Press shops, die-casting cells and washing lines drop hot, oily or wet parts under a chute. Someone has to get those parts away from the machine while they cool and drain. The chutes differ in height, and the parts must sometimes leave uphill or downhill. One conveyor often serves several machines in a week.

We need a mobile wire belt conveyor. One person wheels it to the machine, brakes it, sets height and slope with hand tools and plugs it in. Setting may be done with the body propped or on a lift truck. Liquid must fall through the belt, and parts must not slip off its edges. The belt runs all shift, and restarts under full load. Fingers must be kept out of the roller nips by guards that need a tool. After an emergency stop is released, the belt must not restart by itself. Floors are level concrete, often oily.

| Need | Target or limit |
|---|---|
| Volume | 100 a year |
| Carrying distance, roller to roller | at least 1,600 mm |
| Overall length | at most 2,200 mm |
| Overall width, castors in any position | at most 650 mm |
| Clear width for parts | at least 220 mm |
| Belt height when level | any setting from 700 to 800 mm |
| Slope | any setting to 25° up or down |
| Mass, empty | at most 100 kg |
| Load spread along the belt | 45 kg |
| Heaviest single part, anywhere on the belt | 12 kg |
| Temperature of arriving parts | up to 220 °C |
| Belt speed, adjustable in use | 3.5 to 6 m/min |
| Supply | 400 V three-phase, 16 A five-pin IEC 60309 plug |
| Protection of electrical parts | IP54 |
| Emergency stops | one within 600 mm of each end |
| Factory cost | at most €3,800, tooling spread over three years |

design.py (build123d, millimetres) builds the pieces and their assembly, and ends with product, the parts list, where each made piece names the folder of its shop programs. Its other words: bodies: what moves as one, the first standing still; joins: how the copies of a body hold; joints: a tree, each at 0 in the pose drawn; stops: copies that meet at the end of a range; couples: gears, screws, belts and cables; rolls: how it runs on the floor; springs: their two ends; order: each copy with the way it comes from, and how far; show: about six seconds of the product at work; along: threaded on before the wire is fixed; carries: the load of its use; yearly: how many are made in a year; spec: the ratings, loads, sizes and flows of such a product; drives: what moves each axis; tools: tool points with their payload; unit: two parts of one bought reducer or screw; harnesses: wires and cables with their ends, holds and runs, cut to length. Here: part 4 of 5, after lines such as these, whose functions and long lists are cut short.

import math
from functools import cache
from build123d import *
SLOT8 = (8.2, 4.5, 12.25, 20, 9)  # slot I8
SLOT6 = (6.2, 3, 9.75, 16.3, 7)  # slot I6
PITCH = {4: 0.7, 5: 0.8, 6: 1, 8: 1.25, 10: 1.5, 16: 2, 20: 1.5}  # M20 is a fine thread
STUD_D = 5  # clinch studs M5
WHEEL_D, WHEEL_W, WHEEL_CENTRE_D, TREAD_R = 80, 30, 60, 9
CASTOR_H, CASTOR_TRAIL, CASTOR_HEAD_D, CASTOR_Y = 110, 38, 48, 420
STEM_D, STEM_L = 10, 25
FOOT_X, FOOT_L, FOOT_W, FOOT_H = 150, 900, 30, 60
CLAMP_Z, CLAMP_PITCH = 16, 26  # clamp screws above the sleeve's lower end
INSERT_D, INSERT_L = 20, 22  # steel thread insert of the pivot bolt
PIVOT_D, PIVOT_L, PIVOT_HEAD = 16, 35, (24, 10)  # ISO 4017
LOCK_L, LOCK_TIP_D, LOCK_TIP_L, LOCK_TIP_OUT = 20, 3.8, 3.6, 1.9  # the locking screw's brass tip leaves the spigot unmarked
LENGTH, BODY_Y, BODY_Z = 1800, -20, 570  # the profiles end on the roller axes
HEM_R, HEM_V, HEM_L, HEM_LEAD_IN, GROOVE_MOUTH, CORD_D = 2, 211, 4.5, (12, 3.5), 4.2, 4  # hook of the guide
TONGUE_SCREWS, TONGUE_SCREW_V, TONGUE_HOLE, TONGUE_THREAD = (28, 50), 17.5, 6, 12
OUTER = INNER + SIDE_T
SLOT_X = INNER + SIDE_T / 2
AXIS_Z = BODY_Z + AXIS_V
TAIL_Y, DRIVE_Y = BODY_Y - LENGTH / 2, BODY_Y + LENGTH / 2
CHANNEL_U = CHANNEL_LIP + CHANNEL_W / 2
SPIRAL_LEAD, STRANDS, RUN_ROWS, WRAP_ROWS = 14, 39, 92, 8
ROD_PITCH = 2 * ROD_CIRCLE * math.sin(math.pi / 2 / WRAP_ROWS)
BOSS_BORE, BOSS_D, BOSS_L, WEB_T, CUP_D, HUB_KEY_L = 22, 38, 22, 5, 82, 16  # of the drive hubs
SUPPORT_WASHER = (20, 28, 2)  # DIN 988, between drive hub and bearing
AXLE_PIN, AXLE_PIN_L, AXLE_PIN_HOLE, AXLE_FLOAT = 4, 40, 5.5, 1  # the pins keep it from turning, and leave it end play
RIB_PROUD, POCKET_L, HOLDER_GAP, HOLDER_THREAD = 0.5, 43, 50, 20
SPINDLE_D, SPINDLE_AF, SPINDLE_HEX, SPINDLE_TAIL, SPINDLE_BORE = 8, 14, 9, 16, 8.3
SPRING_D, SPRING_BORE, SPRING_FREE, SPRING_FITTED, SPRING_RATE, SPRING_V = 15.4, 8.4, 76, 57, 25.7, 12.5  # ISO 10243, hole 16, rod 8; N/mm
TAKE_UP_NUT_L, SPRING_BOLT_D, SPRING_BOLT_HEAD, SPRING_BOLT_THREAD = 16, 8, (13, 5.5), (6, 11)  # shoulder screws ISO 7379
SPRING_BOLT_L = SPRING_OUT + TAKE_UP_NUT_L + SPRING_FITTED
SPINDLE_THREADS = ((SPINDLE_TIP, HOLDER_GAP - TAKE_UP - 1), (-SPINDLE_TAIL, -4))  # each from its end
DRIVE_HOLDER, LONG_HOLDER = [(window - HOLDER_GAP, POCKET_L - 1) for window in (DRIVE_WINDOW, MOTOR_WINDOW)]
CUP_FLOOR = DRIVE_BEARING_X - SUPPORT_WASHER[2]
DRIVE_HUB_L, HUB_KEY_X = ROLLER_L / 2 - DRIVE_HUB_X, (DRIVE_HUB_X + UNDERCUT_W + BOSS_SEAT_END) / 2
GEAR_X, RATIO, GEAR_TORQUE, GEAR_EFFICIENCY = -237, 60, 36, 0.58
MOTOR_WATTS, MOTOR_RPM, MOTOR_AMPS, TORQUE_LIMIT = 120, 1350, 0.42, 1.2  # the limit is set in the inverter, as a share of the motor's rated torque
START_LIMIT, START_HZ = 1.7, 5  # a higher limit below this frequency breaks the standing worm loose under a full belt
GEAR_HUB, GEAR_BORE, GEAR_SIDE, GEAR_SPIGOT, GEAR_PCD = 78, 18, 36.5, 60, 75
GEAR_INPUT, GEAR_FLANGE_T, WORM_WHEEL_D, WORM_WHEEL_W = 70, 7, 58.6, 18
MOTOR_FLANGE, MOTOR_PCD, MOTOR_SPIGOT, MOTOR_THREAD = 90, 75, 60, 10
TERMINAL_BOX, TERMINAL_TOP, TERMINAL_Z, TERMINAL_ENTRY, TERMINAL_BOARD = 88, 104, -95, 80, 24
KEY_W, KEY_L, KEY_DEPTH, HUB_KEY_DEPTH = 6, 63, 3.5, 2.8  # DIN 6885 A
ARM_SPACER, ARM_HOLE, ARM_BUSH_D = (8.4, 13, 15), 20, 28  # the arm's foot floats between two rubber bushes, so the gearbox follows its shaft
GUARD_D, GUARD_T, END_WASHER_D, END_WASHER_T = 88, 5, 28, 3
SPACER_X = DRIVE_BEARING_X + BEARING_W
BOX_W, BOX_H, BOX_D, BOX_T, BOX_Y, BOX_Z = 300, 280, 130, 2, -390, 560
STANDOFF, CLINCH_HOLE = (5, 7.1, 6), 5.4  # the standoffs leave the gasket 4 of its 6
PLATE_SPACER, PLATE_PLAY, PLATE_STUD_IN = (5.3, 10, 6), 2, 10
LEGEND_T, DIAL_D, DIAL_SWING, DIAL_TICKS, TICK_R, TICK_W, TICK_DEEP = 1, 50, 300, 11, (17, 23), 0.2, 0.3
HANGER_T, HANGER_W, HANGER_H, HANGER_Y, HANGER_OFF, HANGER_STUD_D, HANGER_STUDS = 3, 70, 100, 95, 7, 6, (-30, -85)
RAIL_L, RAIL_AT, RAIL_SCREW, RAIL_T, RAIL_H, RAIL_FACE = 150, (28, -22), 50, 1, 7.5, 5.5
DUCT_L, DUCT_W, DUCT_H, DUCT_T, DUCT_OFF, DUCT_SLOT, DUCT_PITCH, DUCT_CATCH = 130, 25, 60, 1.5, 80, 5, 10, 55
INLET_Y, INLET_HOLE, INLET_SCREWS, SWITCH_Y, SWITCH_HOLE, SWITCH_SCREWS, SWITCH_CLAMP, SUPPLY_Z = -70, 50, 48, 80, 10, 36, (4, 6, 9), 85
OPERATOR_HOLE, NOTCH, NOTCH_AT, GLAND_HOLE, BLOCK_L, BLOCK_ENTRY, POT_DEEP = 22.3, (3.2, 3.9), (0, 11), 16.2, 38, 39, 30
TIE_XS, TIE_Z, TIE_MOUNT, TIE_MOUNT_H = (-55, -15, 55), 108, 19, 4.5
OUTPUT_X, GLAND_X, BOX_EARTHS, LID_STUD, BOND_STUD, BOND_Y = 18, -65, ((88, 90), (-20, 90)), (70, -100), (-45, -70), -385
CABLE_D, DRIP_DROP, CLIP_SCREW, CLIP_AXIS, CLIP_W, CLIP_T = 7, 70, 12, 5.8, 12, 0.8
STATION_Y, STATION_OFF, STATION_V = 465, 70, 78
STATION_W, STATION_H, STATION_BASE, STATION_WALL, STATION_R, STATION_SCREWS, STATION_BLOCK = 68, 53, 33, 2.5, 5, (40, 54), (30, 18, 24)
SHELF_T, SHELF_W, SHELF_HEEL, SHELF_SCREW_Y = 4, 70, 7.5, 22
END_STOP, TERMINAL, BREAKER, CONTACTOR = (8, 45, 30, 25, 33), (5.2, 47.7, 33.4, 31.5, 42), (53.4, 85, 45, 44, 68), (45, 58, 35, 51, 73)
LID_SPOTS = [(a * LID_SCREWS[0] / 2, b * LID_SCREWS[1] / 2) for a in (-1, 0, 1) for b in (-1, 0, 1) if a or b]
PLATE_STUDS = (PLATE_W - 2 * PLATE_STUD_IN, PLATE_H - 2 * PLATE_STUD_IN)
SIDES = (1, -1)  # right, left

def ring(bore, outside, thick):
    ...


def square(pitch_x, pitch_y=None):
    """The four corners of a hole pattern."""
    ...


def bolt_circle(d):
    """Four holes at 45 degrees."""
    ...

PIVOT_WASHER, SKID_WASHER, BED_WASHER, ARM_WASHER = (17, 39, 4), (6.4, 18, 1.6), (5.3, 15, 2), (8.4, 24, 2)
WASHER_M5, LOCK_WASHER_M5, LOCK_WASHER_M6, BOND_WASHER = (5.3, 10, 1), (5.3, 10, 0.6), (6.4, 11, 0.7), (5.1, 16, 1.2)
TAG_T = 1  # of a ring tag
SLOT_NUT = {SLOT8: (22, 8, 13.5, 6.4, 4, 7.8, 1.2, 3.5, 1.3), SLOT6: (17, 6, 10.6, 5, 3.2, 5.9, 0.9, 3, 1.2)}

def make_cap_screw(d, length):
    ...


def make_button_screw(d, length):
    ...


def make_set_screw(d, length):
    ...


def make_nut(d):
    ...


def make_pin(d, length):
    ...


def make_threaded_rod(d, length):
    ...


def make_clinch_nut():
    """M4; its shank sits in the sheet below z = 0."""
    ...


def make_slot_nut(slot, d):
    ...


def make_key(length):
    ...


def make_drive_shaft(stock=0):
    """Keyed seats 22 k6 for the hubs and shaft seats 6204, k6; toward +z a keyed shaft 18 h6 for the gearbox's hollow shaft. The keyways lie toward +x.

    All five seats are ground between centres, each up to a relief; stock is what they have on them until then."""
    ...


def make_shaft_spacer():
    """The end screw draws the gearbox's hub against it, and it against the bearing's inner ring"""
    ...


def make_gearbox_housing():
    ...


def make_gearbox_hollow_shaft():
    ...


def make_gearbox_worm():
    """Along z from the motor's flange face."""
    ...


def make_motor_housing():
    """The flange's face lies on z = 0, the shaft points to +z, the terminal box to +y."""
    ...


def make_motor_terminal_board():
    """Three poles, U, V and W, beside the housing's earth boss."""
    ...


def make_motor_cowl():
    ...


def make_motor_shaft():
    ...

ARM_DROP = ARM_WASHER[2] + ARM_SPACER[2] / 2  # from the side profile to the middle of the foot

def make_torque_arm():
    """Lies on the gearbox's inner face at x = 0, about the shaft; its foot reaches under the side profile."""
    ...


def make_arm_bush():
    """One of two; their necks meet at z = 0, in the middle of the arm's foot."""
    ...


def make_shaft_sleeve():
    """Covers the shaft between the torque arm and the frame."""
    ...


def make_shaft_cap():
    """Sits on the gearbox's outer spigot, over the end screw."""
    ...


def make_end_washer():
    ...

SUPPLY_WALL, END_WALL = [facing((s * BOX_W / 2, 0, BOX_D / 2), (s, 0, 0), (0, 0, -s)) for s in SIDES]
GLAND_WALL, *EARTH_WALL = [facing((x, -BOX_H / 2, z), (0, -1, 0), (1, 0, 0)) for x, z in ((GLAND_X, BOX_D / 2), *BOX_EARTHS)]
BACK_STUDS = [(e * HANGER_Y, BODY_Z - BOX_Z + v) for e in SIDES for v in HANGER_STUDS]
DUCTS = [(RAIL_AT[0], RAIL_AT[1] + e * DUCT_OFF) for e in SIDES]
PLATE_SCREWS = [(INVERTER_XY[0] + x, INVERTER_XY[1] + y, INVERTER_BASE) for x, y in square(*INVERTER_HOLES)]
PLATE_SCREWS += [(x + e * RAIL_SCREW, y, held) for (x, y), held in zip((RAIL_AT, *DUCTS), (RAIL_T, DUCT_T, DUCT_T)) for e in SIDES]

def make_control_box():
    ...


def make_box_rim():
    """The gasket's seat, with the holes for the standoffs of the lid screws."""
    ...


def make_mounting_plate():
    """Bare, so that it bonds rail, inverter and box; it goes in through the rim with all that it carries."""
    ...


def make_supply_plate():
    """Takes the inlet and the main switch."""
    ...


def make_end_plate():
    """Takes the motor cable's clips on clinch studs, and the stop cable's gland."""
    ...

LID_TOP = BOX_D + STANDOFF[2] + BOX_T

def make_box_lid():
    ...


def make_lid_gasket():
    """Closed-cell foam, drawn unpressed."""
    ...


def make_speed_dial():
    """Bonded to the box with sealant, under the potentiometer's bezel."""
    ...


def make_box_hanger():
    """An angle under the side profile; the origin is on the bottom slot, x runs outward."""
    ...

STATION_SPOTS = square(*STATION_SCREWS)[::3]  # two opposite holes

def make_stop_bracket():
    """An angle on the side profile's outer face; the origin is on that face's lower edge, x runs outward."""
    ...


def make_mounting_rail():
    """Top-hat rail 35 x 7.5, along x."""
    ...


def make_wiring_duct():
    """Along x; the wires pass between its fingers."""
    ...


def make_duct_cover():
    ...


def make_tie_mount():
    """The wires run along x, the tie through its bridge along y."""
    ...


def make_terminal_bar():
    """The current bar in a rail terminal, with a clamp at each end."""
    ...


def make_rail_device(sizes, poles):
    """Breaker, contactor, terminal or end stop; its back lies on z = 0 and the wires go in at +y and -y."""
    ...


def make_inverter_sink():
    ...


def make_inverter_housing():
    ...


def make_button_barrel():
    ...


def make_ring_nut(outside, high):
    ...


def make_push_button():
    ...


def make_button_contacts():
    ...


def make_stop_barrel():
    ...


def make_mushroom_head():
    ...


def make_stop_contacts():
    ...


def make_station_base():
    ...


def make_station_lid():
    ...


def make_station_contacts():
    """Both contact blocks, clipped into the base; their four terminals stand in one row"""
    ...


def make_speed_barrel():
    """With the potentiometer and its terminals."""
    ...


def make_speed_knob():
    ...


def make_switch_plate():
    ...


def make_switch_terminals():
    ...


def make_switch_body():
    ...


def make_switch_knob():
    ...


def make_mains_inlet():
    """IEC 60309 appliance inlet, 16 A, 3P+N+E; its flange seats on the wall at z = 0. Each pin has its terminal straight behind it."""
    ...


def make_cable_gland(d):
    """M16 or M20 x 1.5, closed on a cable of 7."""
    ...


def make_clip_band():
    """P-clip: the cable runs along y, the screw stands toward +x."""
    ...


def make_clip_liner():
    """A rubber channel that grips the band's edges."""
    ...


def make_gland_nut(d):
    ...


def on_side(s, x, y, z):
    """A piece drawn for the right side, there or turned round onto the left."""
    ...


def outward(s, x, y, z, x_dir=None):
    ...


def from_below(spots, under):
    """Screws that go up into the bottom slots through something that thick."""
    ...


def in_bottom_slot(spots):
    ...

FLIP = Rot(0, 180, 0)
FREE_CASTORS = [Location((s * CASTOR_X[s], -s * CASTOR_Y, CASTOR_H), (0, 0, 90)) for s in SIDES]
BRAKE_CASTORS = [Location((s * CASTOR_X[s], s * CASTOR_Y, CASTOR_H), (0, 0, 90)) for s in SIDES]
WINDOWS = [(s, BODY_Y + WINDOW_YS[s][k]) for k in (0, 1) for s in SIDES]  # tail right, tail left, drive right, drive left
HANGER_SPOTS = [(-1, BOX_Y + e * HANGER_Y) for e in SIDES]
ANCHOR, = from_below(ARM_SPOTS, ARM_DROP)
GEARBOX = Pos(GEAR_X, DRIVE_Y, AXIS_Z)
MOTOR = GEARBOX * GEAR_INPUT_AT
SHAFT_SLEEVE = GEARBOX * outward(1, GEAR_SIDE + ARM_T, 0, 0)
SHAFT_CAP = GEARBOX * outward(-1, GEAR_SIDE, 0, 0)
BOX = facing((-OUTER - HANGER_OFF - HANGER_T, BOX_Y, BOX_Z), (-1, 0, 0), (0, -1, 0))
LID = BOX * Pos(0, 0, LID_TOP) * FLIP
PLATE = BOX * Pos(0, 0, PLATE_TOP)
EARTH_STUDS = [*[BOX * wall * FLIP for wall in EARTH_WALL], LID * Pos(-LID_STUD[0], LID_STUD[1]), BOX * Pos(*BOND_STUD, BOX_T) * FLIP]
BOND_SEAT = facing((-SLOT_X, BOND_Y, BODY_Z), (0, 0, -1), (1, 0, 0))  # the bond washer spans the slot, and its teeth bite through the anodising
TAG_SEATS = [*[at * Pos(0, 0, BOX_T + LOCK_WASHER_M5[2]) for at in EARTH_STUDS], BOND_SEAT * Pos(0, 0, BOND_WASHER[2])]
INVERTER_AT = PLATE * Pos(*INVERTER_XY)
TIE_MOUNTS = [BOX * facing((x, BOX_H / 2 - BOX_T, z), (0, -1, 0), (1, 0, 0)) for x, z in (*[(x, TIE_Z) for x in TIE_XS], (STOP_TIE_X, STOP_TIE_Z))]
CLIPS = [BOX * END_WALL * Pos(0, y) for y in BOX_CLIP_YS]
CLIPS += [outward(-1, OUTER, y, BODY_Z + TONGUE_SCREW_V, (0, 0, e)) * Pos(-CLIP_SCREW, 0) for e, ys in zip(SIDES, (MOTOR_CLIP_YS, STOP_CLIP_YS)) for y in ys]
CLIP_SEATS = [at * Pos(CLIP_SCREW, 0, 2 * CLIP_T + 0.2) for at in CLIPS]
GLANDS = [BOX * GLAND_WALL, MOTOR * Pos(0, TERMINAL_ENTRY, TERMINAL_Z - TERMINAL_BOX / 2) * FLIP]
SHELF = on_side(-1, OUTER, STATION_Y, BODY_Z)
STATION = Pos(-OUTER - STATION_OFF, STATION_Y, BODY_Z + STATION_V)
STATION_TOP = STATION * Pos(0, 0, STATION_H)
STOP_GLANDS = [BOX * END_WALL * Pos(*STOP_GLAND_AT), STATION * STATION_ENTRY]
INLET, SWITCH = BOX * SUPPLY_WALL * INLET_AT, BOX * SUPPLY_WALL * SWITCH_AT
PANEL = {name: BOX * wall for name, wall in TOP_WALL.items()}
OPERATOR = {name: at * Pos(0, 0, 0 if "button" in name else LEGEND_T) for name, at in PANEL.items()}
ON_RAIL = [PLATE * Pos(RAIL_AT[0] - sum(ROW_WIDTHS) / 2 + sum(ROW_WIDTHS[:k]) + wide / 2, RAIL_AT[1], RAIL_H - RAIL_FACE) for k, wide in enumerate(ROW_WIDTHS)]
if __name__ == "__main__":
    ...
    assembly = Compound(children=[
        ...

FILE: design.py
        *[Location((s * HUB_KEY_X, DRIVE_Y, AXIS_Z + BOSS_BORE / 2 - KEY_DEPTH)) * make_key(HUB_KEY_L) for s in SIDES],  # Hub key
        *[outward(s, CUP_FLOOR, DRIVE_Y, AXIS_Z) * ring(*SUPPORT_WASHER) for s in SIDES],  # Support washer
        outward(-1, 0, DRIVE_Y, AXIS_Z, (0, 0, 1)) * make_drive_shaft(),  # Drive shaft-1

        outward(-1, SPACER_X, DRIVE_Y, AXIS_Z) * make_shaft_spacer(),  # Shaft spacer-1
        GEARBOX * Pos(0, 0, GEAR_BORE / 2 - KEY_DEPTH) * make_key(KEY_L),  # Drive key-1
        GEARBOX * make_gearbox_housing(),  # Gearbox housing-1
        GEARBOX * make_gearbox_hollow_shaft(),  # Gearbox hollow shaft-1
        MOTOR * make_gearbox_worm(),  # Gearbox worm-1
        MOTOR * make_motor_housing(),  # Motor housing-1
        MOTOR * make_motor_terminal_board(),  # Motor terminal board-1
        MOTOR * make_motor_cowl(),  # Motor cowl-1
        MOTOR * make_motor_shaft(),  # Motor shaft-1
        *[MOTOR * Pos(x, y, 13) * make_threaded_rod(5, 22) for x, y in bolt_circle(MOTOR_PCD)],  # Motor stud
        *[MOTOR * Pos(x, y, GEAR_FLANGE_T) * ring(*LOCK_WASHER_M5) for x, y in bolt_circle(MOTOR_PCD)],  # Motor washer
        *[MOTOR * Pos(x, y, GEAR_FLANGE_T + LOCK_WASHER_M5[2]) * make_nut(5) for x, y in bolt_circle(MOTOR_PCD)],  # Motor nut
        GEARBOX * Pos(GEAR_SIDE, 0, 0) * make_torque_arm(),  # Torque arm-1
        *[at * make_arm_bush() for at in (ANCHOR * FLIP, ANCHOR)],  # Arm bush
        *[at * Pos(0, 0, ARM_SPACER[2] / 2) * ring(*ARM_WASHER) for at in (ANCHOR * FLIP, ANCHOR)],  # Anchor washer
        ANCHOR * Pos(0, 0, -ARM_SPACER[2] / 2) * ring(*ARM_SPACER),  # Anchor spacer-1
        ANCHOR * Pos(0, 0, ARM_DROP) * make_button_screw(8, 30),  # Anchor screw-1
        SHAFT_SLEEVE * make_shaft_sleeve(),  # Shaft sleeve-1
        *[SHAFT_SLEEVE * Pos(x, y, GUARD_T) * make_button_screw(6, 16) for x, y in bolt_circle(GEAR_PCD)],  # Arm screw
        GEARBOX * outward(-1, GEAR_HUB / 2, 0, 0) * make_end_washer(),  # End washer-1
        GEARBOX * outward(-1, GEAR_HUB / 2 + END_WASHER_T, 0, 0) * ring(*LOCK_WASHER_M6),  # End lock washer-1
        GEARBOX * outward(-1, GEAR_HUB / 2 + END_WASHER_T + LOCK_WASHER_M6[2], 0, 0) * make_cap_screw(6, 20),  # End screw-1
        SHAFT_CAP * make_shaft_cap(),  # Shaft cap-1
        *[SHAFT_CAP * Pos(x, y, GUARD_T) * make_button_screw(6, 12) for x, y in bolt_circle(GEAR_PCD)],  # Shaft cap screw

        BOX * make_control_box(),  # Control box-1
        BOX * SUPPLY_WALL * make_supply_plate(),  # Supply plate-1
        BOX * END_WALL * make_end_plate(),  # End plate-1
        BOX * Pos(0, 0, BOX_D) * make_box_rim(),  # Box rim-1
        *[BOX * Pos(x, y, BOX_D) * ring(*STANDOFF) for x, y in LID_SPOTS],  # Lid standoff
        LID * make_box_lid(),  # Box lid-1
        LID * Pos(0, 0, BOX_T) * make_lid_gasket(),  # Lid gasket-1
        *[BOX * Pos(x, y, LID_TOP) * ring(*WASHER_M5) for x, y in LID_SPOTS],  # Lid washer
        *[BOX * Pos(x, y, LID_TOP + WASHER_M5[2]) * make_button_screw(5, 10) for x, y in LID_SPOTS],  # Lid screw
        *[on_side(s, SLOT_X, y, BODY_Z) * make_box_hanger() for s, y in HANGER_SPOTS],  # Box hanger
        *[at * make_button_screw(8, 14) for at in from_below(HANGER_SPOTS, HANGER_T)],  # Hanger screw
        *[BOX * Pos(x, y, BOX_T) * FLIP * make_pin(6, 12) for x, y in BACK_STUDS],  # Hanger stud
        *[BOX * Pos(x, y, -HANGER_T) * FLIP * make_nut(6) for x, y in BACK_STUDS],  # Hanger nut
        *[at * make_pin(5, 15) for at in EARTH_STUDS],  # Earth stud
        BOND_SEAT * Pos(0, 0, 25 - SLOT8[2]) * make_set_screw(5, 25),  # Bond screw-1
        BOND_SEAT * ring(*BOND_WASHER),  # Bond washer-1
        *[at * Pos(0, 0, BOX_T) * ring(*LOCK_WASHER_M5) for at in EARTH_STUDS],  # Earth washer
        *[at * Pos(0, 0, TAG_T) * make_nut(5) for at in TAG_SEATS],  # Earth nut
        *[BOX * Pos(x, y) * make_pin(5, 18) for x, y in square(*PLATE_STUDS)],  # Plate stud
        *[BOX * Pos(x, y, BOX_T) * ring(*PLATE_SPACER) for x, y in square(*PLATE_STUDS)],  # Plate spacer
        PLATE * make_mounting_plate(),  # Mounting plate-1
        *[PLATE * Pos(x, y) * ring(*LOCK_WASHER_M5) for x, y in square(*PLATE_STUDS)],  # Plate washer
        *[PLATE * Pos(x, y, LOCK_WASHER_M5[2]) * make_nut(5) for x, y in square(*PLATE_STUDS)],  # Plate nut
        *[PLATE * Pos(x, y, -BOX_T) * FLIP * make_clinch_nut() for x, y, _ in PLATE_SCREWS],  # Clinch nut
        *[PLATE * Pos(*seat) * make_button_screw(4, 8) for seat in PLATE_SCREWS],  # Plate screw
        PLATE * Pos(*RAIL_AT) * make_mounting_rail(),  # Mounting rail-1

        *[at * make_rail_device(END_STOP, 0) for at in (ON_RAIL[0], ON_RAIL[2], ON_RAIL[-1])],  # Rail end stop
        ON_RAIL[1] * make_rail_device(CONTACTOR, 4),  # Contactor-1
        ON_RAIL[3] * make_rail_device(BREAKER, 3),  # Circuit breaker-1
        *[at * make_rail_device(TERMINAL, 1) for at in ON_RAIL[4:6]],  # Rail terminal
        *[at * make_terminal_bar() for at in ON_RAIL[4:6]],  # Rail terminal bar
        *[at * make_rail_device(TERMINAL, 1) for at in ON_RAIL[6:8]],  # Earth terminal
        *[at * make_terminal_bar() for at in ON_RAIL[6:8]],  # Earth terminal bar
        *[PLATE * Pos(*at) * make_wiring_duct() for at in DUCTS],  # Wiring duct
        *[PLATE * Pos(*at) * make_duct_cover() for at in DUCTS],  # Duct cover
        *[at * make_tie_mount() for at in TIE_MOUNTS],  # Tie mount
        INVERTER_AT * make_inverter_sink(),  # Inverter sink-1
        INVERTER_AT * make_inverter_housing(),  # Inverter housing-1
        INLET * make_mains_inlet(),  # Mains inlet-1
        *[INLET * Pos(x, y, 5) * make_button_screw(4, 12) for x, y in square(INLET_SCREWS)],  # Inlet screw
        *[INLET * Pos(x, y, -BOX_T) * FLIP * make_nut(4) for x, y in square(INLET_SCREWS)],  # Inlet nut
        SWITCH * make_switch_body(),  # Main switch body-1
        SWITCH * make_switch_terminals(),  # Main switch terminals-1
        SWITCH * make_switch_plate(),  # Main switch plate-1
        SWITCH * make_switch_knob(),  # Main switch knob-1
        *[SWITCH * Pos(x, y, 2.5) * make_button_screw(4, 12) for x, y in square(SWITCH_SCREWS)],  # Switch screw
        PANEL["Emergency stop"] * ring(OPERATOR_HOLE, 60, LEGEND_T),  # Emergency stop disc-1
        OPERATOR["Emergency stop"] * make_stop_barrel(),  # Emergency stop barrel-1
        OPERATOR["Emergency stop"] * make_mushroom_head(),  # Emergency stop head-1
        PANEL["Emergency stop"] * make_ring_nut(29, 6),  # Emergency stop nut-1
        OPERATOR["Emergency stop"] * make_stop_contacts(),  # Emergency stop contacts-1
        OPERATOR["Reset button"] * make_button_barrel(),  # Reset button barrel-1
        OPERATOR["Reset button"] * make_push_button(),  # Reset button head-1
        PANEL["Reset button"] * make_ring_nut(28, 5),  # Reset button nut-1
        OPERATOR["Reset button"] * make_button_contacts(),  # Reset button contacts-1
        OPERATOR["Start button"] * make_button_barrel(),  # Start button barrel-1
        OPERATOR["Start button"] * make_push_button(),  # Start button head-1
        PANEL["Start button"] * make_ring_nut(28, 5),  # Start button nut-1
        OPERATOR["Start button"] * make_button_contacts(),  # Start button contacts-1
        OPERATOR["Stop button"] * make_button_barrel(),  # Stop button barrel-1
        OPERATOR["Stop button"] * make_push_button(),  # Stop button head-1
        PANEL["Stop button"] * make_ring_nut(28, 5),  # Stop button nut-1
        OPERATOR["Stop button"] * make_button_contacts(),  # Stop button contacts-1
        PANEL["Speed control"] * make_speed_dial(),  # Speed dial-1
        OPERATOR["Speed control"] * make_speed_barrel(),  # Speed control barrel-1
        OPERATOR["Speed control"] * make_speed_knob(),  # Speed control head-1
        PANEL["Speed control"] * make_ring_nut(28, 5),  # Speed control nut-1
        *[at * make_cable_gland(16) for at in GLANDS],  # Cable gland
        BOX * GLAND_WALL * FLIP * Pos(0, 0, BOX_T) * make_gland_nut(16),  # Gland nut-1
        SHELF * make_stop_bracket(),  # Stop bracket-1
        *[outward(-1, OUTER + SHELF_T, STATION_Y + e * SHELF_SCREW_Y, BODY_Z + TONGUE_SCREW_V) * make_button_screw(5, 14) for e in SIDES],  # Stop bracket screw
        STATION * make_station_base(),  # Stop station base-1
        STATION * make_station_contacts(),  # Stop station contacts-1
        STATION_TOP * FLIP * make_station_lid(),  # Stop station lid-1
        STATION_TOP * make_stop_barrel(),  # Stop station barrel-1
        STATION_TOP * make_mushroom_head(),  # Stop station head-1
        *[STATION * Pos(x, y, STATION_WALL) * make_button_screw(4, 12) for x, y in STATION_SPOTS],  # Station screw
        *[STATION * Pos(x, y, -SHELF_T) * FLIP * make_nut(4) for x, y in STATION_SPOTS],  # Station nut
        *[at * make_cable_gland(20) for at in STOP_GLANDS],  # Stop gland
        *[at * FLIP * Pos(0, 0, wall) * make_gland_nut(20) for at, wall in zip(STOP_GLANDS, (BOX_T, STATION_WALL))],  # Stop gland nut
        *[at * make_clip_band() for at in CLIPS],  # P-clip band
        *[at * make_clip_liner() for at in CLIPS],  # P-clip liner
        *[at * ring(*WASHER_M5) for at in CLIP_SEATS],  # Clip washer
        *[at * Pos(CLIP_SCREW, 0, -BOX_T) * make_pin(5, 12) for at in CLIPS[:2]],  # Clip stud
        *[at * Pos(0, 0, WASHER_M5[2]) * make_nut(5) for at in CLIP_SEATS[:2]],  # Clip nut
        *[at * Pos(0, 0, WASHER_M5[2]) * make_button_screw(5, 12) for at in CLIP_SEATS[2:]],  # Clip screw
        *[at * make_slot_nut(SLOT8, 5) for at in in_bottom_slot([(-1, BOND_Y)])],  # Slot nut M5
    ])


# ---------------------------------------------------------------- product
RIGHT, LEFT, AHEAD, BEHIND, ABOVE, BELOW = [1, 0, 0], [-1, 0, 0], [0, 1, 0], [0, -1, 0], [0, 0, 1], [0, 0, -1]
OUT = {1: RIGHT, 2: LEFT}  # by the number of a copy that each side has once
IN = {1: LEFT, 2: RIGHT}
ANODISED, HARD_BLACK, BLACK, CABINET = "#e4e5e7 anodised aluminium", "#2e2e30 anodised aluminium", "#2e2e30 paint", "light grey paint"


def made(name, material, finish, **more):
    return {name: {"folder": name.lower().replace(" ", "_").replace("-", "_"), "material": material, "finish": finish, **more}}


def unit(bought, pieces):
    """The pieces of one bought unit, each with material, finish, grams and its threads."""
    return {name: {"bought": bought, "material": material, "finish": finish, "grams": grams, **({"threads": threads} if threads else {})}
            for name, (material, finish, grams, *threads) in pieces.items()}


def thread(male, d, start, end, pitch=None):
    return {"male": male, "d": d, "pitch": pitch or PITCH[d], "from": list(start), "to": list(end)}


def nut_thread(slot, d, x=0):
    return thread(False, d, (x, 0, SLOT_NUT[slot][6]), (x, 0, -SLOT_NUT[slot][3]))


def slot_nut(name, slot, d, grams):
    return unit(f"T-slot nut for profile, slot {int(slot[0])}, M{d}, drop-in with ball, steel", {name: ("mild steel", "zinc steel", grams, nut_thread(slot, d))})


def castor(name, bought):
    return unit(bought, {
        f"{name} head": ("zinc steel", "zinc steel", 90, thread(True, STEM_D, (0, 0, 0), (0, 0, STEM_L))),
        f"{name} fork": ("zinc steel", "zinc steel", 230),
        f"{name} wheel": ("PP", "#e2e2e0 plastic", 75),
        f"{name} tyre": ("TPE", "#5e5f60 plastic", 65)})


def operator(name, bought, bezel, head, contacts=0):
    return unit(bought, {
        f"{name} barrel": ("PA6", bezel, 14, thread(True, 22, (0, 0, -0.5), (0, 0, -10), 1.5)),
        f"{name} head": ("PA6", head, 8),
        f"{name} nut": ("PA6", "grey plastic", 4, thread(False, 22, (0, 0, -BOX_T), (0, 0, -BOX_T - 5), 1.5)),
        **({f"{name} contacts": ("PA6", "grey plastic", 14 * contacts)} if contacts else {})})


def copies(name, last, first=1, step=1):
    return [f"{name}-{k}" for k in range(first, last + 1, step)]


def put(what, way=None, travel=40):
    return {"put": [what] if isinstance(what, str) else what, **({"from": way, "travel": travel} if way else {})}


def both_sides(name, each, ways, travel=40):
    """Two steps: the right side's copies, then the left side's."""
    return [put(copies(name, k * each, (k - 1) * each + 1), ways[k], travel) for k in (1, 2)]


def group(name, steps, way, travel):
    return [{"group": name, "steps": steps}, put(f"@{name}", way, travel)]


def point(place, *local):
    return list((place * Pos(*local)).position)


def direction(place, local):
    return list((place * Pos(*local)).position - place.position)


def joint(name, kind, on, place, along=(0, 0, 1), **more):
    """A joint that moves the body of its own name, along an axis of place."""
    return {"name": name, "type": kind, "on": on, "moves": name, "at": point(place), "axis": direction(place, along), **more}


CASTOR = f"apparatus swivel castor {WHEEL_D} x {WHEEL_W}, {CASTOR_H} high, thread guards, stem M{STEM_D} x {STEM_L}, 60 kg"
BRAKE_CASTOR = CASTOR + ", with brake"
CASTORS = [(kind, k, f"{kind.lower()} {k}", at) for kind, places in (("Castor", FREE_CASTORS), ("Brake castor", BRAKE_CASTORS)) for k, at in enumerate(places, 1)]
END_CAPS = [("End cap A-1", AHEAD), ("End cap B-1", BEHIND), ("Drive end cap-1", AHEAD), ("End cap A-2", BEHIND)]
RAIL_DEVICES = ["Contactor-1", "Circuit breaker-1", *copies("Rail terminal", 2), *copies("Earth terminal", 2), *copies("Rail end stop", 3)]
PAYLOAD, PIECE_LOAD = 50, 15  # kg: spread along the belt (28 kg/m), and the heaviest piece or heap, anywhere up to either roller
BELT_PULL = 430  # N, with that load up the steepest slope
BELT_TENSION = round(2 * SPRING_RATE * (SPRING_FREE - SPRING_FITTED))  # N in the slack run: at a friction of 0.2 the roller grips with 850, and with 540 at the springs' end
DRIVE_TORQUE = round(MOTOR_WATTS / (MOTOR_RPM * math.pi / 30) * RATIO * GEAR_EFFICIENCY, 1)  # N m at the roller: that pull asks 22, the gearbox bears 36
BELT_PER_DEGREE = 2 * WRAP_ROWS * ROD_PITCH / 360

FASTENERS = {
    "Castor bar screw": "ISO7380 M6x16", "Post screw": "ISO4762 M8x25", "Stop screw": "ISO4762 M4x6", "Catch screw": "ISO4762 M8x12", "Clamp screw": "ISO4762 M8x18", "Tenon screw": "ISO7380 M6x16",
    "Pivot bolt": f"ISO4017 M{PIVOT_D}x{PIVOT_L}", "Frame screw": "ISO7380 M6x30", "Strap screw": "ISO7380 M6x12",
    "Bar screw": "ISO7380 M6x35", "Skid screw": "ISO4762 M6x20", "Abutment screw": "ISO7380 M5x12", "Lock nut": "ISO4032 M8",
    "Housing screw": "ISO10642 M6x35", "Motor stud": "ROD M5x22", "Motor nut": "ISO4032 M5",
    "Anchor screw": "ISO7380 M8x30", "Arm screw": "ISO7380 M6x16", "End screw": "ISO4762 M6x20", "Shaft cap screw": "ISO7380 M6x12",
    "Lid standoff": "STANDOFF M5x6", "Lid screw": "ISO7380 M5x10", "Hanger screw": "ISO7380 M8x14", "Hanger stud": "STUD M6x12",
    "Hanger nut": "ISO4032 M6", "Earth stud": "STUD M5x15", "Earth nut": "ISO4032 M5", "Bond screw": "ISO4026 M5x25",
    "Plate stud": "STUD M5x18", "Plate nut": "ISO4032 M5", "Clinch nut": "CLINCH M4", "Plate screw": "ISO7380 M4x8",
    "Inlet screw": "ISO7380 M4x12", "Inlet nut": "ISO4032 M4", "Switch screw": "ISO7380 M4x12",
    "Stop bracket screw": "ISO7380 M5x14", "Station screw": "ISO7380 M4x12", "Station nut": "ISO4032 M4",
    "Clip stud": "STUD M5x12", "Clip washer": "ISO7089 M5", "Clip nut": "ISO4032 M5", "Clip screw": "ISO7380 M5x12",
}

PIECES = {
    **made("Right foot tube", "mild steel S235", BLACK),
    **made("Left foot tube", "mild steel S235", BLACK),
    **made("Cross tube", "mild steel S235", BLACK),
    **made("Castor bracket", "mild steel S235", BLACK),
    **made("Castor bar", "mild steel S235", BLACK),
    **made("Post lug", "mild steel S235", BLACK),
    **made("Post", "aluminium 6063-T6", ANODISED),
    **made("Right sleeve", "aluminium 6063-T6", ANODISED),
    **made("Left sleeve", "aluminium 6063-T6", ANODISED),
    **made("Right knuckle", "aluminium 6061-T6", HARD_BLACK),
    **made("Left knuckle", "aluminium 6061-T6", HARD_BLACK),
    **made("Tilt bracket", "aluminium 6061-T6", HARD_BLACK),
    **made("Right side", "aluminium 6063-T6", ANODISED),
    **made("Left side", "aluminium 6063-T6", ANODISED),
    **made("Cross member", "aluminium 6063-T6", "aluminium"),
    **made("Slot cover", "PP", "#d8262f plastic"),
    **made("Bed", "stainless steel 430", "stainless steel"),
    **made("Guide", "stainless steel 304", "stainless steel"),
    **made("End cap A", "aluminium A356", BLACK),
    **made("End cap B", "aluminium A356", BLACK),
    **made("Drive end cap", "aluminium A356", BLACK),
    **made("Access cover", "acetal (POM)", "#2e2e30 plastic"),
    **made("Tie strap", "stainless steel 304", "stainless steel"),
    **made("Return bar", "aluminium 6063-T6", ANODISED),
    **made("Bar cap", "PA12", "#2e2e30 plastic"),
    **made("Return skid", "PTFE", "white plastic"),
    **made("Abutment", "mild steel S235", "zinc steel"),
    **made("Spindle", "stainless steel 303", "stainless steel", threads=[thread(True, SPINDLE_D, (0, 0, a), (0, 0, b)) for a, b in SPINDLE_THREADS]),
    **made("Take-up nut", "mild steel S235", "zinc steel", threads=[thread(False, SPINDLE_D, *[(CHANNEL_U, e * TAKE_UP_NUT_L / 2, 0) for e in SIDES])]),
    **made("Tail holder", "aluminium 6061-T6", "black anodised aluminium"),
    **{name: piece for kind, (heel, _) in (("Drive holder", DRIVE_HOLDER), ("Long drive holder", LONG_HOLDER)) for name, piece in made(
        kind, "aluminium 6061-T6", "black anodised aluminium", threads=[thread(False, SPINDLE_D, (CHANNEL_U, -heel, 0), (CHANNEL_U, HOLDER_THREAD - heel, 0))]).items()},
    **made("Tail axle", "steel C45", "zinc steel"),
    **made("Tail tube", "mild steel S235", "zinc steel"),
    **made("Tail hub", "mild steel S235", "zinc steel"),
    **made("Bearing housing", "aluminium 6061-T6", "black anodised aluminium"),
    **made("Drive tube", "mild steel S235", "zinc steel"),
    **made("Drive hub", "steel C45", "zinc steel"),
    **made("Drive shaft", "steel C45", "zinc steel"),
    **made("Shaft spacer", "mild steel S235", "zinc steel"),
    **made("Torque arm", "mild steel S235", "zinc steel"),
    **made("Shaft sleeve", "aluminium 6061-T6", "black anodised aluminium"),
    **made("Shaft cap", "aluminium 6061-T6", "black anodised aluminium"),
    **made("End washer", "mild steel S235", "zinc steel"),
    **made("Control box", "aluminium 5052-H32", CABINET),
    **made("Supply plate", "aluminium 5052-H32", CABINET),
    **made("End plate", "aluminium 5052-H32", CABINET),
    **made("Box rim", "aluminium 5052-H32", CABINET),
    **made("Mounting plate", "aluminium 5052-H32", "aluminium"),
    **made("Box lid", "aluminium 5052-H32", CABINET),
    **made("Lid gasket", "foam", "black rubber"),
    **made("Box hanger", "mild steel S235", "zinc steel"),
    **made("Stop bracket", "mild steel S235", "zinc steel"),
    **made("Speed dial", "stainless steel 304", "stainless steel"),

    **{name: {"bought": size, "finish": "zinc steel"} for name, size in FASTENERS.items()},
    **unit("ball bearing 6204 2RS C4, 20 x 47 x 14, heat-stabilised, FKM seals, PFPE grease, to 200 C", {  # the rollers take on the belt's heat
        f"{end} bearing {race}": ("bearing steel 100Cr6", "steel", grams) for end in ("Tail", "Drive") for race, grams in (("inner", 36), ("outer", 70))}),
    "Lid washer": {"bought": "NYLON M5"},
    "Bed stud": {"bought": "STUD M5x15", "finish": "stainless steel"},  # the hardened grade that clinches into stainless sheet
    **unit("all-metal lock nut ISO 7042 M5, stainless", {"Bed nut": ("stainless steel 304", "stainless steel", 1.2, thread(False, STUD_D, (0, 0, 0), (0, 0, 5.1)))}),
    "End cap screw": {"bought": "ISO7380 M5x16", "finish": "blackened steel"},
    **unit(f"set screw with brass tip M8 x {LOCK_L}, socket 4", {
        "Locking screw": ("steel, 45H", "blackened steel", 5.1, thread(True, 8, (0, 0, LOCK_TIP_OUT), (0, 0, LOCK_L))), "Locking screw tip": ("brass", "brass", 0.35)}),
    **unit(f"steel thread insert M{PIVOT_D}, outside M{INSERT_D} x {PITCH[INSERT_D]}, {INSERT_L} long", {
        "Pivot insert": ("case-hardening steel", "zinc steel", 20, *[thread(male, d, (0, 0, 0), (0, 0, INSERT_L)) for male, d in ((True, INSERT_D), (False, PIVOT_D))])}),
    **unit(f"die spring heavy duty, hole 16, rod 8, {SPRING_FREE} long, {SPRING_RATE} N/mm", {"Take-up spring": ("spring steel", "red paint", 38)}),
    **unit(f"shoulder screw {SPRING_BOLT_D} x {SPRING_BOLT_L}, M{SPRING_BOLT_THREAD[0]}, ISO 7379, 12.9", {
        "Spring bolt": ("alloy steel 12.9", "blackened steel", 39, thread(True, SPRING_BOLT_THREAD[0], (0, 0, -SPRING_BOLT_L), (0, 0, -SPRING_BOLT_L - SPRING_BOLT_THREAD[1])))}),
    "Bracket screw": {"bought": "ISO4762 M8x20", "finish": "blackened steel"},
    "Cover screw": {"bought": "ISO10642 M5x12", "finish": "blackened steel"},
    **unit("double T-slot nut 42 long, slot 8, 2 x M8 at 26", {"Clamp nut": ("mild steel", "zinc steel", 24, *[nut_thread(SLOT8, 8, x) for x in (0, CLAMP_PITCH)])}),
    **slot_nut("Slot nut M8", SLOT8, 8, 12.6),
    **slot_nut("Slot nut M6", SLOT8, 6, 13.9),
    **slot_nut("Slot nut M5", SLOT8, 5, 14.3),
    **slot_nut("Skid nut", SLOT6, 6, 6.1),
    **unit(f"conical spring washer DIN 6796 for M{PIVOT_D}", {"Pivot spring washer": ("spring steel", "blackened spring steel", 30)}),
    **unit("thick washer DIN 7349 for M5, stainless", {"Bed washer": ("stainless steel 304", "stainless steel", 2.4)}),
    **unit("wide washer DIN 9021 for M6", {"Skid washer": ("mild steel", "zinc steel", 2.8)}),
    **unit("steel round spacer M6 x 10, plain, outside 12", {"Skid spacer": ("mild steel", "zinc steel", 6.3)}),
    **unit("wide washer DIN 9021 for M8", {"Anchor washer": ("mild steel", "zinc steel", 6.2)}),
    **unit(f"steel round spacer M8 x {ARM_SPACER[2]}, plain, outside {ARM_SPACER[1]}", {"Anchor spacer": ("mild steel", "zinc steel", 9)}),
    **unit(f"top-hat bush {ARM_SPACER[1]} x {ARM_HOLE}, flange {ARM_BUSH_D}, polyurethane rubber 90 Shore A", {"Arm bush": ("rubber PU", "black rubber", 3.6)}),
    **unit("toothed lock washer DIN 6798 A for M5", {name: ("spring steel", "zinc steel", 0.2) for name in ("Earth washer", "Plate washer", "Motor washer")}),
    **unit("serrated contact washer NF E 25-511 L for M5, outside 16", {"Bond washer": ("spring steel", "zinc steel", 1.7)}),
    **unit("toothed lock washer DIN 6798 A for M6", {"End lock washer": ("spring steel", "zinc steel", 0.3)}),
    **unit("aluminium round spacer M5 x 6, plain, outside 10", {"Plate spacer": ("aluminium", "aluminium", 0.9)}),
    **unit("P-clip 7 mm, band 12 wide, rubber-lined steel, M5", {"P-clip band": ("zinc steel", "zinc steel", 4.7), "P-clip liner": ("rubber", "black rubber", 0.8)}),
    **unit("yellow legend disc 60 for emergency stop buttons 22 mm", {"Emergency stop disc": ("PVC", "yellow plastic", 3)}),
    **unit("coiled spring pin ISO 8748 4 x 16", {"Cap dowel": ("spring steel", "blackened spring steel", 1)}),
    **unit(f"coiled spring pin ISO 8748 {AXLE_PIN} x {AXLE_PIN_L}", {"Axle pin": ("spring steel", "blackened spring steel", 2.5)}),
    **unit("tube end plug for tube 60 x 30 x 4", {"Tube plug": ("polyethylene", "#2e2e30 plastic", 11)}),
    **castor("Castor", CASTOR),
    **castor("Brake castor", BRAKE_CASTOR),
    **unit(BRAKE_CASTOR, {"Brake castor shoe": ("zinc steel", "zinc steel", 55), "Brake castor pedal": ("PA6", "#58595b plastic", 10)}),
    "Circlip": {"bought": "shaft circlip DIN 471 20 x 1.2, groove 19 x 1.3", "material": "spring steel", "finish": "blackened spring steel", "grams": 1.3, "flexible": True},
    **unit(f"silicone round cord {CORD_D}, {LENGTH} long", {"Guide cord": ("silicone", "light grey rubber", 27)}),
    **unit("parallel key DIN6885 A 6 x 6 x 63, steel C45", {"Drive key": ("steel C45", "bright steel", 17.4)}),
    **unit(f"parallel key DIN6885 A 6 x 6 x {HUB_KEY_L}, steel C45", {"Hub key": ("steel C45", "bright steel", 4.2)}),
    **unit("support washer DIN 988 S 20 x 28 x 2", {"Support washer": ("spring steel", "bright steel", 4.7)}),
    **unit("wire mesh conveyor belt, balanced weave, flat wire 3 x 1.2, rods 2, 283 wide, 3913 long", {"Mesh belt": ("stainless steel 304", "grey steel", 6800)}),
    "Workpiece": {"bought": "die-cast flange 60 x 24", "material": "aluminium", "finish": "aluminium", "grams": 80, "prop": True},
    **unit(f"worm gearbox 040, ratio {RATIO}, bore 18, motor 63 B14, {GEAR_TORQUE} N m", {
        "Gearbox housing": ("aluminium", "grey paint", 1700, *[thread(False, 6, (s * GEAR_SIDE, y, z), (s * (GEAR_SIDE - 9), y, z)) for s in SIDES for y, z in bolt_circle(GEAR_PCD)]),
        "Gearbox hollow shaft": ("cast iron and bronze", "steel", 310),
        "Gearbox worm": ("case-hardening steel", "steel", 276)}),
    **unit(f"IEC induction motor 63 B14, {MOTOR_WATTS / 1000} kW, {MOTOR_RPM} rpm, 230/400 V", {
        "Motor housing": ("aluminium", "grey paint", 3140, *[thread(False, 5, (x, y, 0), (x, y, -MOTOR_THREAD)) for x, y in bolt_circle(MOTOR_PCD)],
                          thread(False, 16, (0, TERMINAL_ENTRY, TERMINAL_Z - TERMINAL_BOX / 2), (0, TERMINAL_ENTRY, TERMINAL_Z - TERMINAL_BOX / 2 + 8), 1.5)),
        "Motor terminal board": ("PA6-GF30 V0", "black plastic", 15),
        "Motor cowl": ("mild steel", "black paint", 130),
        "Motor shaft": ("steel C45", "steel", 415)}),
    **unit(f"DIN rail 35 x 7.5, {RAIL_L} long", {"Mounting rail": ("zinc steel", "zinc steel", 50)}),
    **unit(f"slotted wiring duct {DUCT_W} x {DUCT_H}, {DUCT_L} long", {"Wiring duct": ("PVC", "grey plastic", 27)}),
    **unit(f"cover for wiring duct {DUCT_W} wide, {DUCT_L} long", {"Duct cover": ("PVC", "grey plastic", 8)}),
    **unit(f"self-adhesive cable tie mount {TIE_MOUNT} x {TIE_MOUNT}", {"Tie mount": ("PA6", "white plastic", 0.8)}),
    **unit("end stop for DIN rail 35", {"Rail end stop": ("PA6", "grey plastic", 9)}),
    **unit("contactor 3-pole 9 A with auxiliary contact 1 NO, coil 230 V AC", {"Contactor": ("PA6-GF30 V0", "light grey plastic", 180)}),
    **unit("circuit breaker 3-pole C4 400 V", {"Circuit breaker": ("PA6-GF30 V0", "light grey plastic", 300)}),
    **unit("feed-through screw terminal 2.5 mm2, 24 A, for DIN rail 35", {
        "Rail terminal": ("PA6-GF30 V0", "light grey plastic", 3.8), "Rail terminal bar": ("brass", "brass", 3.5)}),
    **unit("earth terminal 2.5 mm2, with a foot that bonds it to the rail", {
        "Earth terminal": ("PA6-GF30 V0", "green plastic", 4), "Earth terminal bar": ("brass", "brass", 8)}),
    **unit(f"frequency inverter 0.37 kW, 400 V, 1.3 A, 72 x 143 x 122, torque limit set to {START_LIMIT:.0%} below {START_HZ} Hz and {TORQUE_LIMIT:.0%} above", {
        "Inverter sink": ("aluminium", "aluminium", 450), "Inverter housing": ("PC-ABS V0", "dark grey plastic", 550)}),
    **unit("appliance inlet IEC 60309, 16 A, 400 V, 3P+N+E, panel mounting", {"Mains inlet": ("PA6", "red plastic", 130)}),
    **unit("rotary cam switch 16 A, 2 positions 0-1, 3-pole, plate 48 x 48, lockable", {
        "Main switch body": ("PA6", "black plastic", 80, *[thread(False, 4, (x, y, -BOX_T), (x, y, -14)) for x, y in square(SWITCH_SCREWS)]),
        "Main switch terminals": ("zinc steel", "zinc steel", 9),
        "Main switch plate": ("ABS", "yellow plastic", 9),
        "Main switch knob": ("PA6", "red plastic", 8)}),
    **operator("Emergency stop", "emergency stop button 22 mm, 40 mm head, twist release, 2 NC", "yellow plastic", "red plastic", 2),
    **unit(f"emergency stop button in a box {STATION_W} x {STATION_W}, 40 mm head, twist release, 2 NC, one entry M20, IP65", {
        "Stop station base": ("PC-ABS V0", "grey plastic", 43), "Stop station contacts": ("PA6", "grey plastic", 28), "Stop station lid": ("PC-ABS V0", "yellow plastic", 40),
        "Stop station barrel": ("PA6", "black plastic", 14), "Stop station head": ("PA6", "red plastic", 14)}),
    **operator("Reset button", "industrial push button 22 mm, momentary, flush, 1 NO, blue", "black plastic", "blue plastic", 1),
    **operator("Start button", "industrial push button 22 mm, momentary, flush, 1 NO", "black plastic", "green plastic", 1),
    **operator("Stop button", "industrial push button 22 mm, momentary, flush, 1 NC", "black plastic", "red plastic", 1),
    **operator("Speed control", "potentiometer 22 mm with knob, 10k linear, IP66", "black plastic", "black plastic"),
    **unit("EMC cable gland M16 x 1.5, nickel-plated brass, with a spring that grips the screen", {
        "Cable gland": ("brass", "nickel", 26, thread(True, 16, (0, 0, 0), (0, 0, -8), 1.5))}),
    **unit("EMC gland lock nut M16 x 1.5, nickel-plated brass, with teeth that cut through paint", {
        "Gland nut": ("brass", "nickel", 7, thread(False, 16, (0, 0, 0), (0, 0, 5), 1.5))}),
    **unit("nylon cable gland M20 x 1.5, cable 6 to 12 mm, IP68", {
        "Stop gland": ("PA6", "grey plastic", 9, thread(True, 20, (0, 0, 0), (0, 0, -8))), "Stop gland nut": ("PA6", "grey plastic", 2, thread(False, 20, (0, 0, 0), (0, 0, 5)))}),
}

# All that tilts as one, with the number of copies
ON_FRAME = {
    "Tilt bracket": 2, "Pivot insert": 2, "Pivot spring washer": 2, "Pivot bolt": 2, "Bracket screw": 4, "Slot nut M8": 7, "Right side": 1, "Left side": 1,
    "Cross member": 4, "Frame screw": 16, "Slot cover": 2, "Bed": 1, "Bed stud": 8, "Bed washer": 8, "Bed nut": 8, "Guide": 2, "Guide cord": 2, "End cap A": 2, "End cap B": 1,
    "Drive end cap": 1, "Cap dowel": 4, "End cap screw": 8, "Access cover": 4, "Cover screw": 4, "Tie strap": 2, "Strap screw": 4,
    "Return bar": 2, "Bar cap": 4, "Bar screw": 4, "Slot nut M6": 8, "Return skid": 4, "Skid spacer": 4, "Skid washer": 4, "Skid screw": 4, "Skid nut": 4, "Mesh belt": 1,
    "Abutment": 4, "Abutment screw": 8, "Drive holder": 1, "Long drive holder": 1, "Bearing housing": 2, "Housing screw": 4, "Drive bearing outer": 2,
    "Gearbox housing": 1, "Motor housing": 1, "Motor terminal board": 1, "Motor cowl": 1, "Motor stud": 4, "Motor washer": 4, "Motor nut": 4, "Torque arm": 1,
    "Arm bush": 2, "Anchor washer": 2, "Anchor spacer": 1, "Anchor screw": 1,
    "Shaft sleeve": 1, "Arm screw": 4, "Shaft cap": 1, "Shaft cap screw": 4, "Control box": 1, "Supply plate": 1, "End plate": 1, "Box rim": 1,
    "Box lid": 1, "Lid gasket": 1, "Lid standoff": 8, "Lid washer": 8, "Lid screw": 8, "Box hanger": 2, "Hanger screw": 2, "Hanger stud": 4, "Hanger nut": 4,
    "Earth stud": 4, "Bond screw": 1, "Bond washer": 1, "Earth washer": 4, "Earth nut": 5,
    "Mounting plate": 1, "Plate stud": 4, "Plate spacer": 4, "Plate washer": 4, "Plate nut": 4, "Clinch nut": 10, "Plate screw": 10, "Mounting rail": 1,
    "Rail end stop": 3, "Contactor": 1, "Circuit breaker": 1, "Rail terminal": 2, "Rail terminal bar": 2, "Earth terminal": 2, "Earth terminal bar": 2,
    "Wiring duct": 2, "Duct cover": 2, "Tie mount": 4,
    "Inverter sink": 1, "Inverter housing": 1, "Mains inlet": 1, "Inlet screw": 4, "Inlet nut": 4, "Main switch body": 1, "Main switch terminals": 1,
    "Main switch plate": 1, "Switch screw": 4, "Cable gland": 2, "Gland nut": 1, "Emergency stop disc": 1, "Speed dial": 1,
    "P-clip band": 12, "P-clip liner": 12, "Clip stud": 2, "Clip washer": 12, "Clip nut": 2, "Clip screw": 10, "Slot nut M5": 1,
    "Stop bracket": 1, "Stop bracket screw": 2, "Stop station base": 1, "Stop station contacts": 1, "Stop station lid": 1, "Stop station barrel": 1,
    "Station screw": 2, "Station nut": 2, "Stop gland": 2, "Stop gland nut": 2,
    **{f"{name} {part}": 1 for name in OPERATOR for part in ("barrel", "nut", "contacts") if f"{name} {part}" in PIECES},
}

FEET = ("Right foot tube-1", "Left foot tube-1")
# Castor stems, spring bolts and the stop, housing, arm, anchor and shaft cap screws go in with medium thread locker, the pivot inserts with a strong one.
STAND_STEPS = [
    put("Cross tube-1"),
    put("Right foot tube-1", RIGHT),
    put("Left foot tube-1", LEFT),
    put(copies("Castor bracket", 2), LEFT),
    put("Post lug-1", ABOVE),
    put("Castor bar-1", AHEAD, FOOT_L / 2),
    put("Castor bar-2", BEHIND, FOOT_L / 2),
    put(copies("Castor bar screw", 2), BELOW),
    put(copies("Tube plug", 4, 1, 2), AHEAD),
    put(copies("Tube plug", 4, 2, 2), BEHIND),
    *[put([f"{kind} {part}-{k}" for part in ("head", "fork", "wheel", "tyre", "shoe", "pedal") if f"{kind} {part}" in PIECES], BELOW) for kind, k, _, _ in CASTORS],
    put(copies("Post", 2), ABOVE),
    put(copies("Post screw", 4), BELOW, 100),
    put(copies("Clamp nut", 2), ABOVE, 220),
    put(copies("Stop screw", 2), AHEAD),
    put(["Right sleeve-1", "Left sleeve-1"], ABOVE, 220),
    put(copies("Clamp screw", 4), AHEAD),
    *both_sides("Catch screw", 1, OUT),
    put(["Right knuckle-1", "Left knuckle-1"], ABOVE),
    *both_sides("Tenon screw", 2, IN),
    *[step for k in (1, 2) for step in group(f"tilt bracket {k}", [put(f"Tilt bracket-{k}"), put(f"Pivot insert-{k}", IN[k])], OUT[k], 40)],
    *both_sides("Pivot spring washer", 1, IN),
    *both_sides("Pivot bolt", 1, IN),
    *[put([f"Locking screw-{k}", f"Locking screw tip-{k}"], BEHIND) for k in (1, 2)],
]

TAIL_STEPS = [
    put("Tail tube-1"),
    *both_sides("Tail hub", 1, OUT),
    put(["Tail bearing inner-1", "Tail bearing outer-1"], RIGHT),
    put("Tail axle-1", LEFT, 330),
    put(["Tail bearing inner-2", "Tail bearing outer-2"], LEFT),
    *both_sides("Circlip", 1, OUT),
    *both_sides("Tail holder", 1, OUT),
    put(copies("Axle pin", 2), ABOVE, 50),
    put(copies("Take-up spring", 4), AHEAD, 70),
    put(copies("Take-up nut", 2), AHEAD),
    put(copies("Spring bolt", 4), AHEAD, 100),
    put(copies("Spindle", 2), AHEAD),
]

DRIVE_STEPS = [
    put("Drive shaft-1"),
    put(copies("Hub key", 2), ABOVE),
    put("Drive hub-2", LEFT, 200),
    put("Drive tube-1", RIGHT, 330),
    put("Drive hub-1", RIGHT, 60),
    *both_sides("Support washer", 1, OUT, 170),
    *[put([f"Drive bearing inner-{k}", f"Drive bearing outer-{k}"], OUT[k], 170) for k in (1, 2)],
    *both_sides("Bearing housing", 1, OUT, 170),
    put("Drive holder-1", RIGHT, 170),
    put("Long drive holder-1", LEFT, 170),
    *both_sides("Housing screw", 2, OUT),
    put(copies("Spindle", 4, 3), BEHIND),
    put("Shaft spacer-1", LEFT, 170),
    put("Drive key-1", ABOVE),
]

FRAME_STEPS = [
    put("Right side-1"),
    put(copies("Cross member", 4), LEFT),
    put("Left side-1", LEFT),
    *both_sides("Frame screw", 8, OUT),
    put([*copies("Slot nut M8", 7), *copies("Slot nut M6", 8), "Slot nut M5-1"], AHEAD, LENGTH),
    put(copies("Abutment", 2), BEHIND, 330),
    put(copies("Abutment", 4, 3), AHEAD, 330),
    *both_sides("Abutment screw", 4, IN),
    *group("bed", [put("Bed-1"), put(copies("Bed stud", 8), ABOVE)], ABOVE, 130),
    put(copies("Bed washer", 8), BELOW),
    put(copies("Bed nut", 8), BELOW),
    *group("tail roller", TAIL_STEPS, BEHIND, 350),
    *group("drive roller", DRIVE_STEPS, AHEAD, 300),
    *[{"put": [f"Lock nut-{k}"], "path": [[0, -math.copysign(10, y), 0], [40 * s, 0, 0]]} for k, (s, y) in enumerate(WINDOWS, 1)],
    {"put": ["Mesh belt-1"], "in_place": "threaded"},
    put(copies("Guide", 2), BEHIND, LENGTH + 60),
    *both_sides("Guide cord", 1, IN),
    *both_sides("Slot cover", 1, OUT),
    *[step for k, (cap, way) in enumerate(END_CAPS, 1) for step in group(f"end cap {k}", [put(cap), put(f"Cap dowel-{k}", [-v for v in way])], way, 120)],
    *both_sides("End cap screw", 4, IN),
    *[put(copies(name, 4, k, 2), OUT[k]) for name in ("Access cover", "Cover screw") for k in (1, 2)],
    put(copies("Tie strap", 2), BELOW),
    put(copies("Strap screw", 4), BELOW),
    *[step for k in (1, 2) for step in group(f"return bar {k}", [
        put(f"Return bar-{k}"),
        put(copies("Skid nut", 4, k, 2), RIGHT, 270),
        put(copies("Return skid", 4, k, 2), ABOVE),
        put(copies("Skid spacer", 4, k, 2), ABOVE),
        put(copies("Skid washer", 4, k, 2), ABOVE),
        put(copies("Skid screw", 4, k, 2), ABOVE),
        put(f"Bar cap-{k}", RIGHT),
        put(f"Bar cap-{k + 2}", LEFT)], BELOW, 60)],
    put(copies("Bar screw", 4), BELOW),
]

GEARMOTOR_STEPS = [
    put(["Motor housing-1", "Motor terminal board-1", "Motor cowl-1", "Motor shaft-1"]),
    put("Cable gland-2", BEHIND),
    put(copies("Motor stud", 4), AHEAD),
    put(["Gearbox housing-1", "Gearbox hollow shaft-1", "Gearbox worm-1"], AHEAD),
    *[{"put": copies(name, last, last - 1), "path": [[0, 7, 0], [40 * s, 0, 0]]} for name in ("Motor washer", "Motor nut") for s, last in zip(SIDES, (2, 4))],
    *group("torque arm", [put("Torque arm-1"), put("Arm bush-1", ABOVE), put("Arm bush-2", BELOW), put("Anchor spacer-1", BELOW)], RIGHT, 40),
    put("Shaft sleeve-1", RIGHT),
    put(copies("Arm screw", 4), RIGHT),
]

PLATE_STEPS = [
    put("Mounting plate-1"),
    put(copies("Clinch nut", 10), RIGHT),
    put(["Mounting rail-1", *copies("Wiring duct", 2)], LEFT),
    put(["Inverter sink-1", "Inverter housing-1"], LEFT, 70),
    put(copies("Plate screw", 10), LEFT, BOX_D),
    *[put([device, device.replace("-", " bar-")] if "terminal" in device else device, LEFT, BOX_D) for device in RAIL_DEVICES],
]

INTO_BOX = BOX_D + 10

BOX_STEPS = [
    put("Control box-1"),
    put([*copies("Hanger stud", 4), "Earth stud-4"], LEFT, INTO_BOX),
    put(copies("Plate stud", 4), RIGHT),
    put(copies("Earth stud", 2), BELOW),
    put("Supply plate-1", BEHIND),
    *group("end plate", [put("End plate-1"), put(copies("Clip stud", 2), BEHIND)], AHEAD, 40),
    *group("rim", [put("Box rim-1"), put(copies("Lid standoff", 8), RIGHT)], LEFT, 40),
    put("Earth washer-4", RIGHT),
    put("Earth nut-4", RIGHT),
    put(copies("Box hanger", 2), RIGHT),
    put(copies("Hanger nut", 4), RIGHT),
    put(copies("Earth washer", 2), ABOVE),
    put(copies("Earth nut", 2), ABOVE),
    put(copies("Tie mount", 4), BELOW),
    put("Cable gland-1", BELOW),
    put("Gland nut-1", ABOVE),
    put("Stop gland-1", AHEAD),
    {"put": ["Stop gland nut-1"], "path": [[0, -20, 0], [0, 0, -20], [-INTO_BOX, 0, 0]]},
    put(copies("Plate spacer", 4), LEFT, INTO_BOX),
    *group("mounting plate", PLATE_STEPS, LEFT, INTO_BOX),
    put(copies("Plate washer", 4), LEFT, INTO_BOX),
    put(copies("Plate nut", 4), LEFT, INTO_BOX),
    put("Mains inlet-1", BEHIND),
    put(copies("Inlet screw", 4), BEHIND),
    put(copies("Inlet nut", 4), AHEAD, 25),
    {"put": ["Main switch body-1", "Main switch terminals-1"], "path": [[-15, 0, 0], [0, 20, 0], [-INTO_BOX, 0, 0]]},
    put(["Main switch plate-1", "Main switch knob-1"], BEHIND),
    put(copies("Switch screw", 4), BEHIND),
    put(["Emergency stop disc-1", "Speed dial-1"], ABOVE),
    *[put([f"{name} barrel-1", f"{name} head-1"], ABOVE) for name in OPERATOR],
    {"put": [f"{name} nut-1" for name in OPERATOR], "path": [[0, 0, -POT_DEEP], [-INTO_BOX, 0, 0]]},
    {"put": [f"{name} contacts-1" for name in OPERATOR if f"{name} contacts" in PIECES], "path": [[0, 0, -10], [-INTO_BOX, 0, 0]]},
]
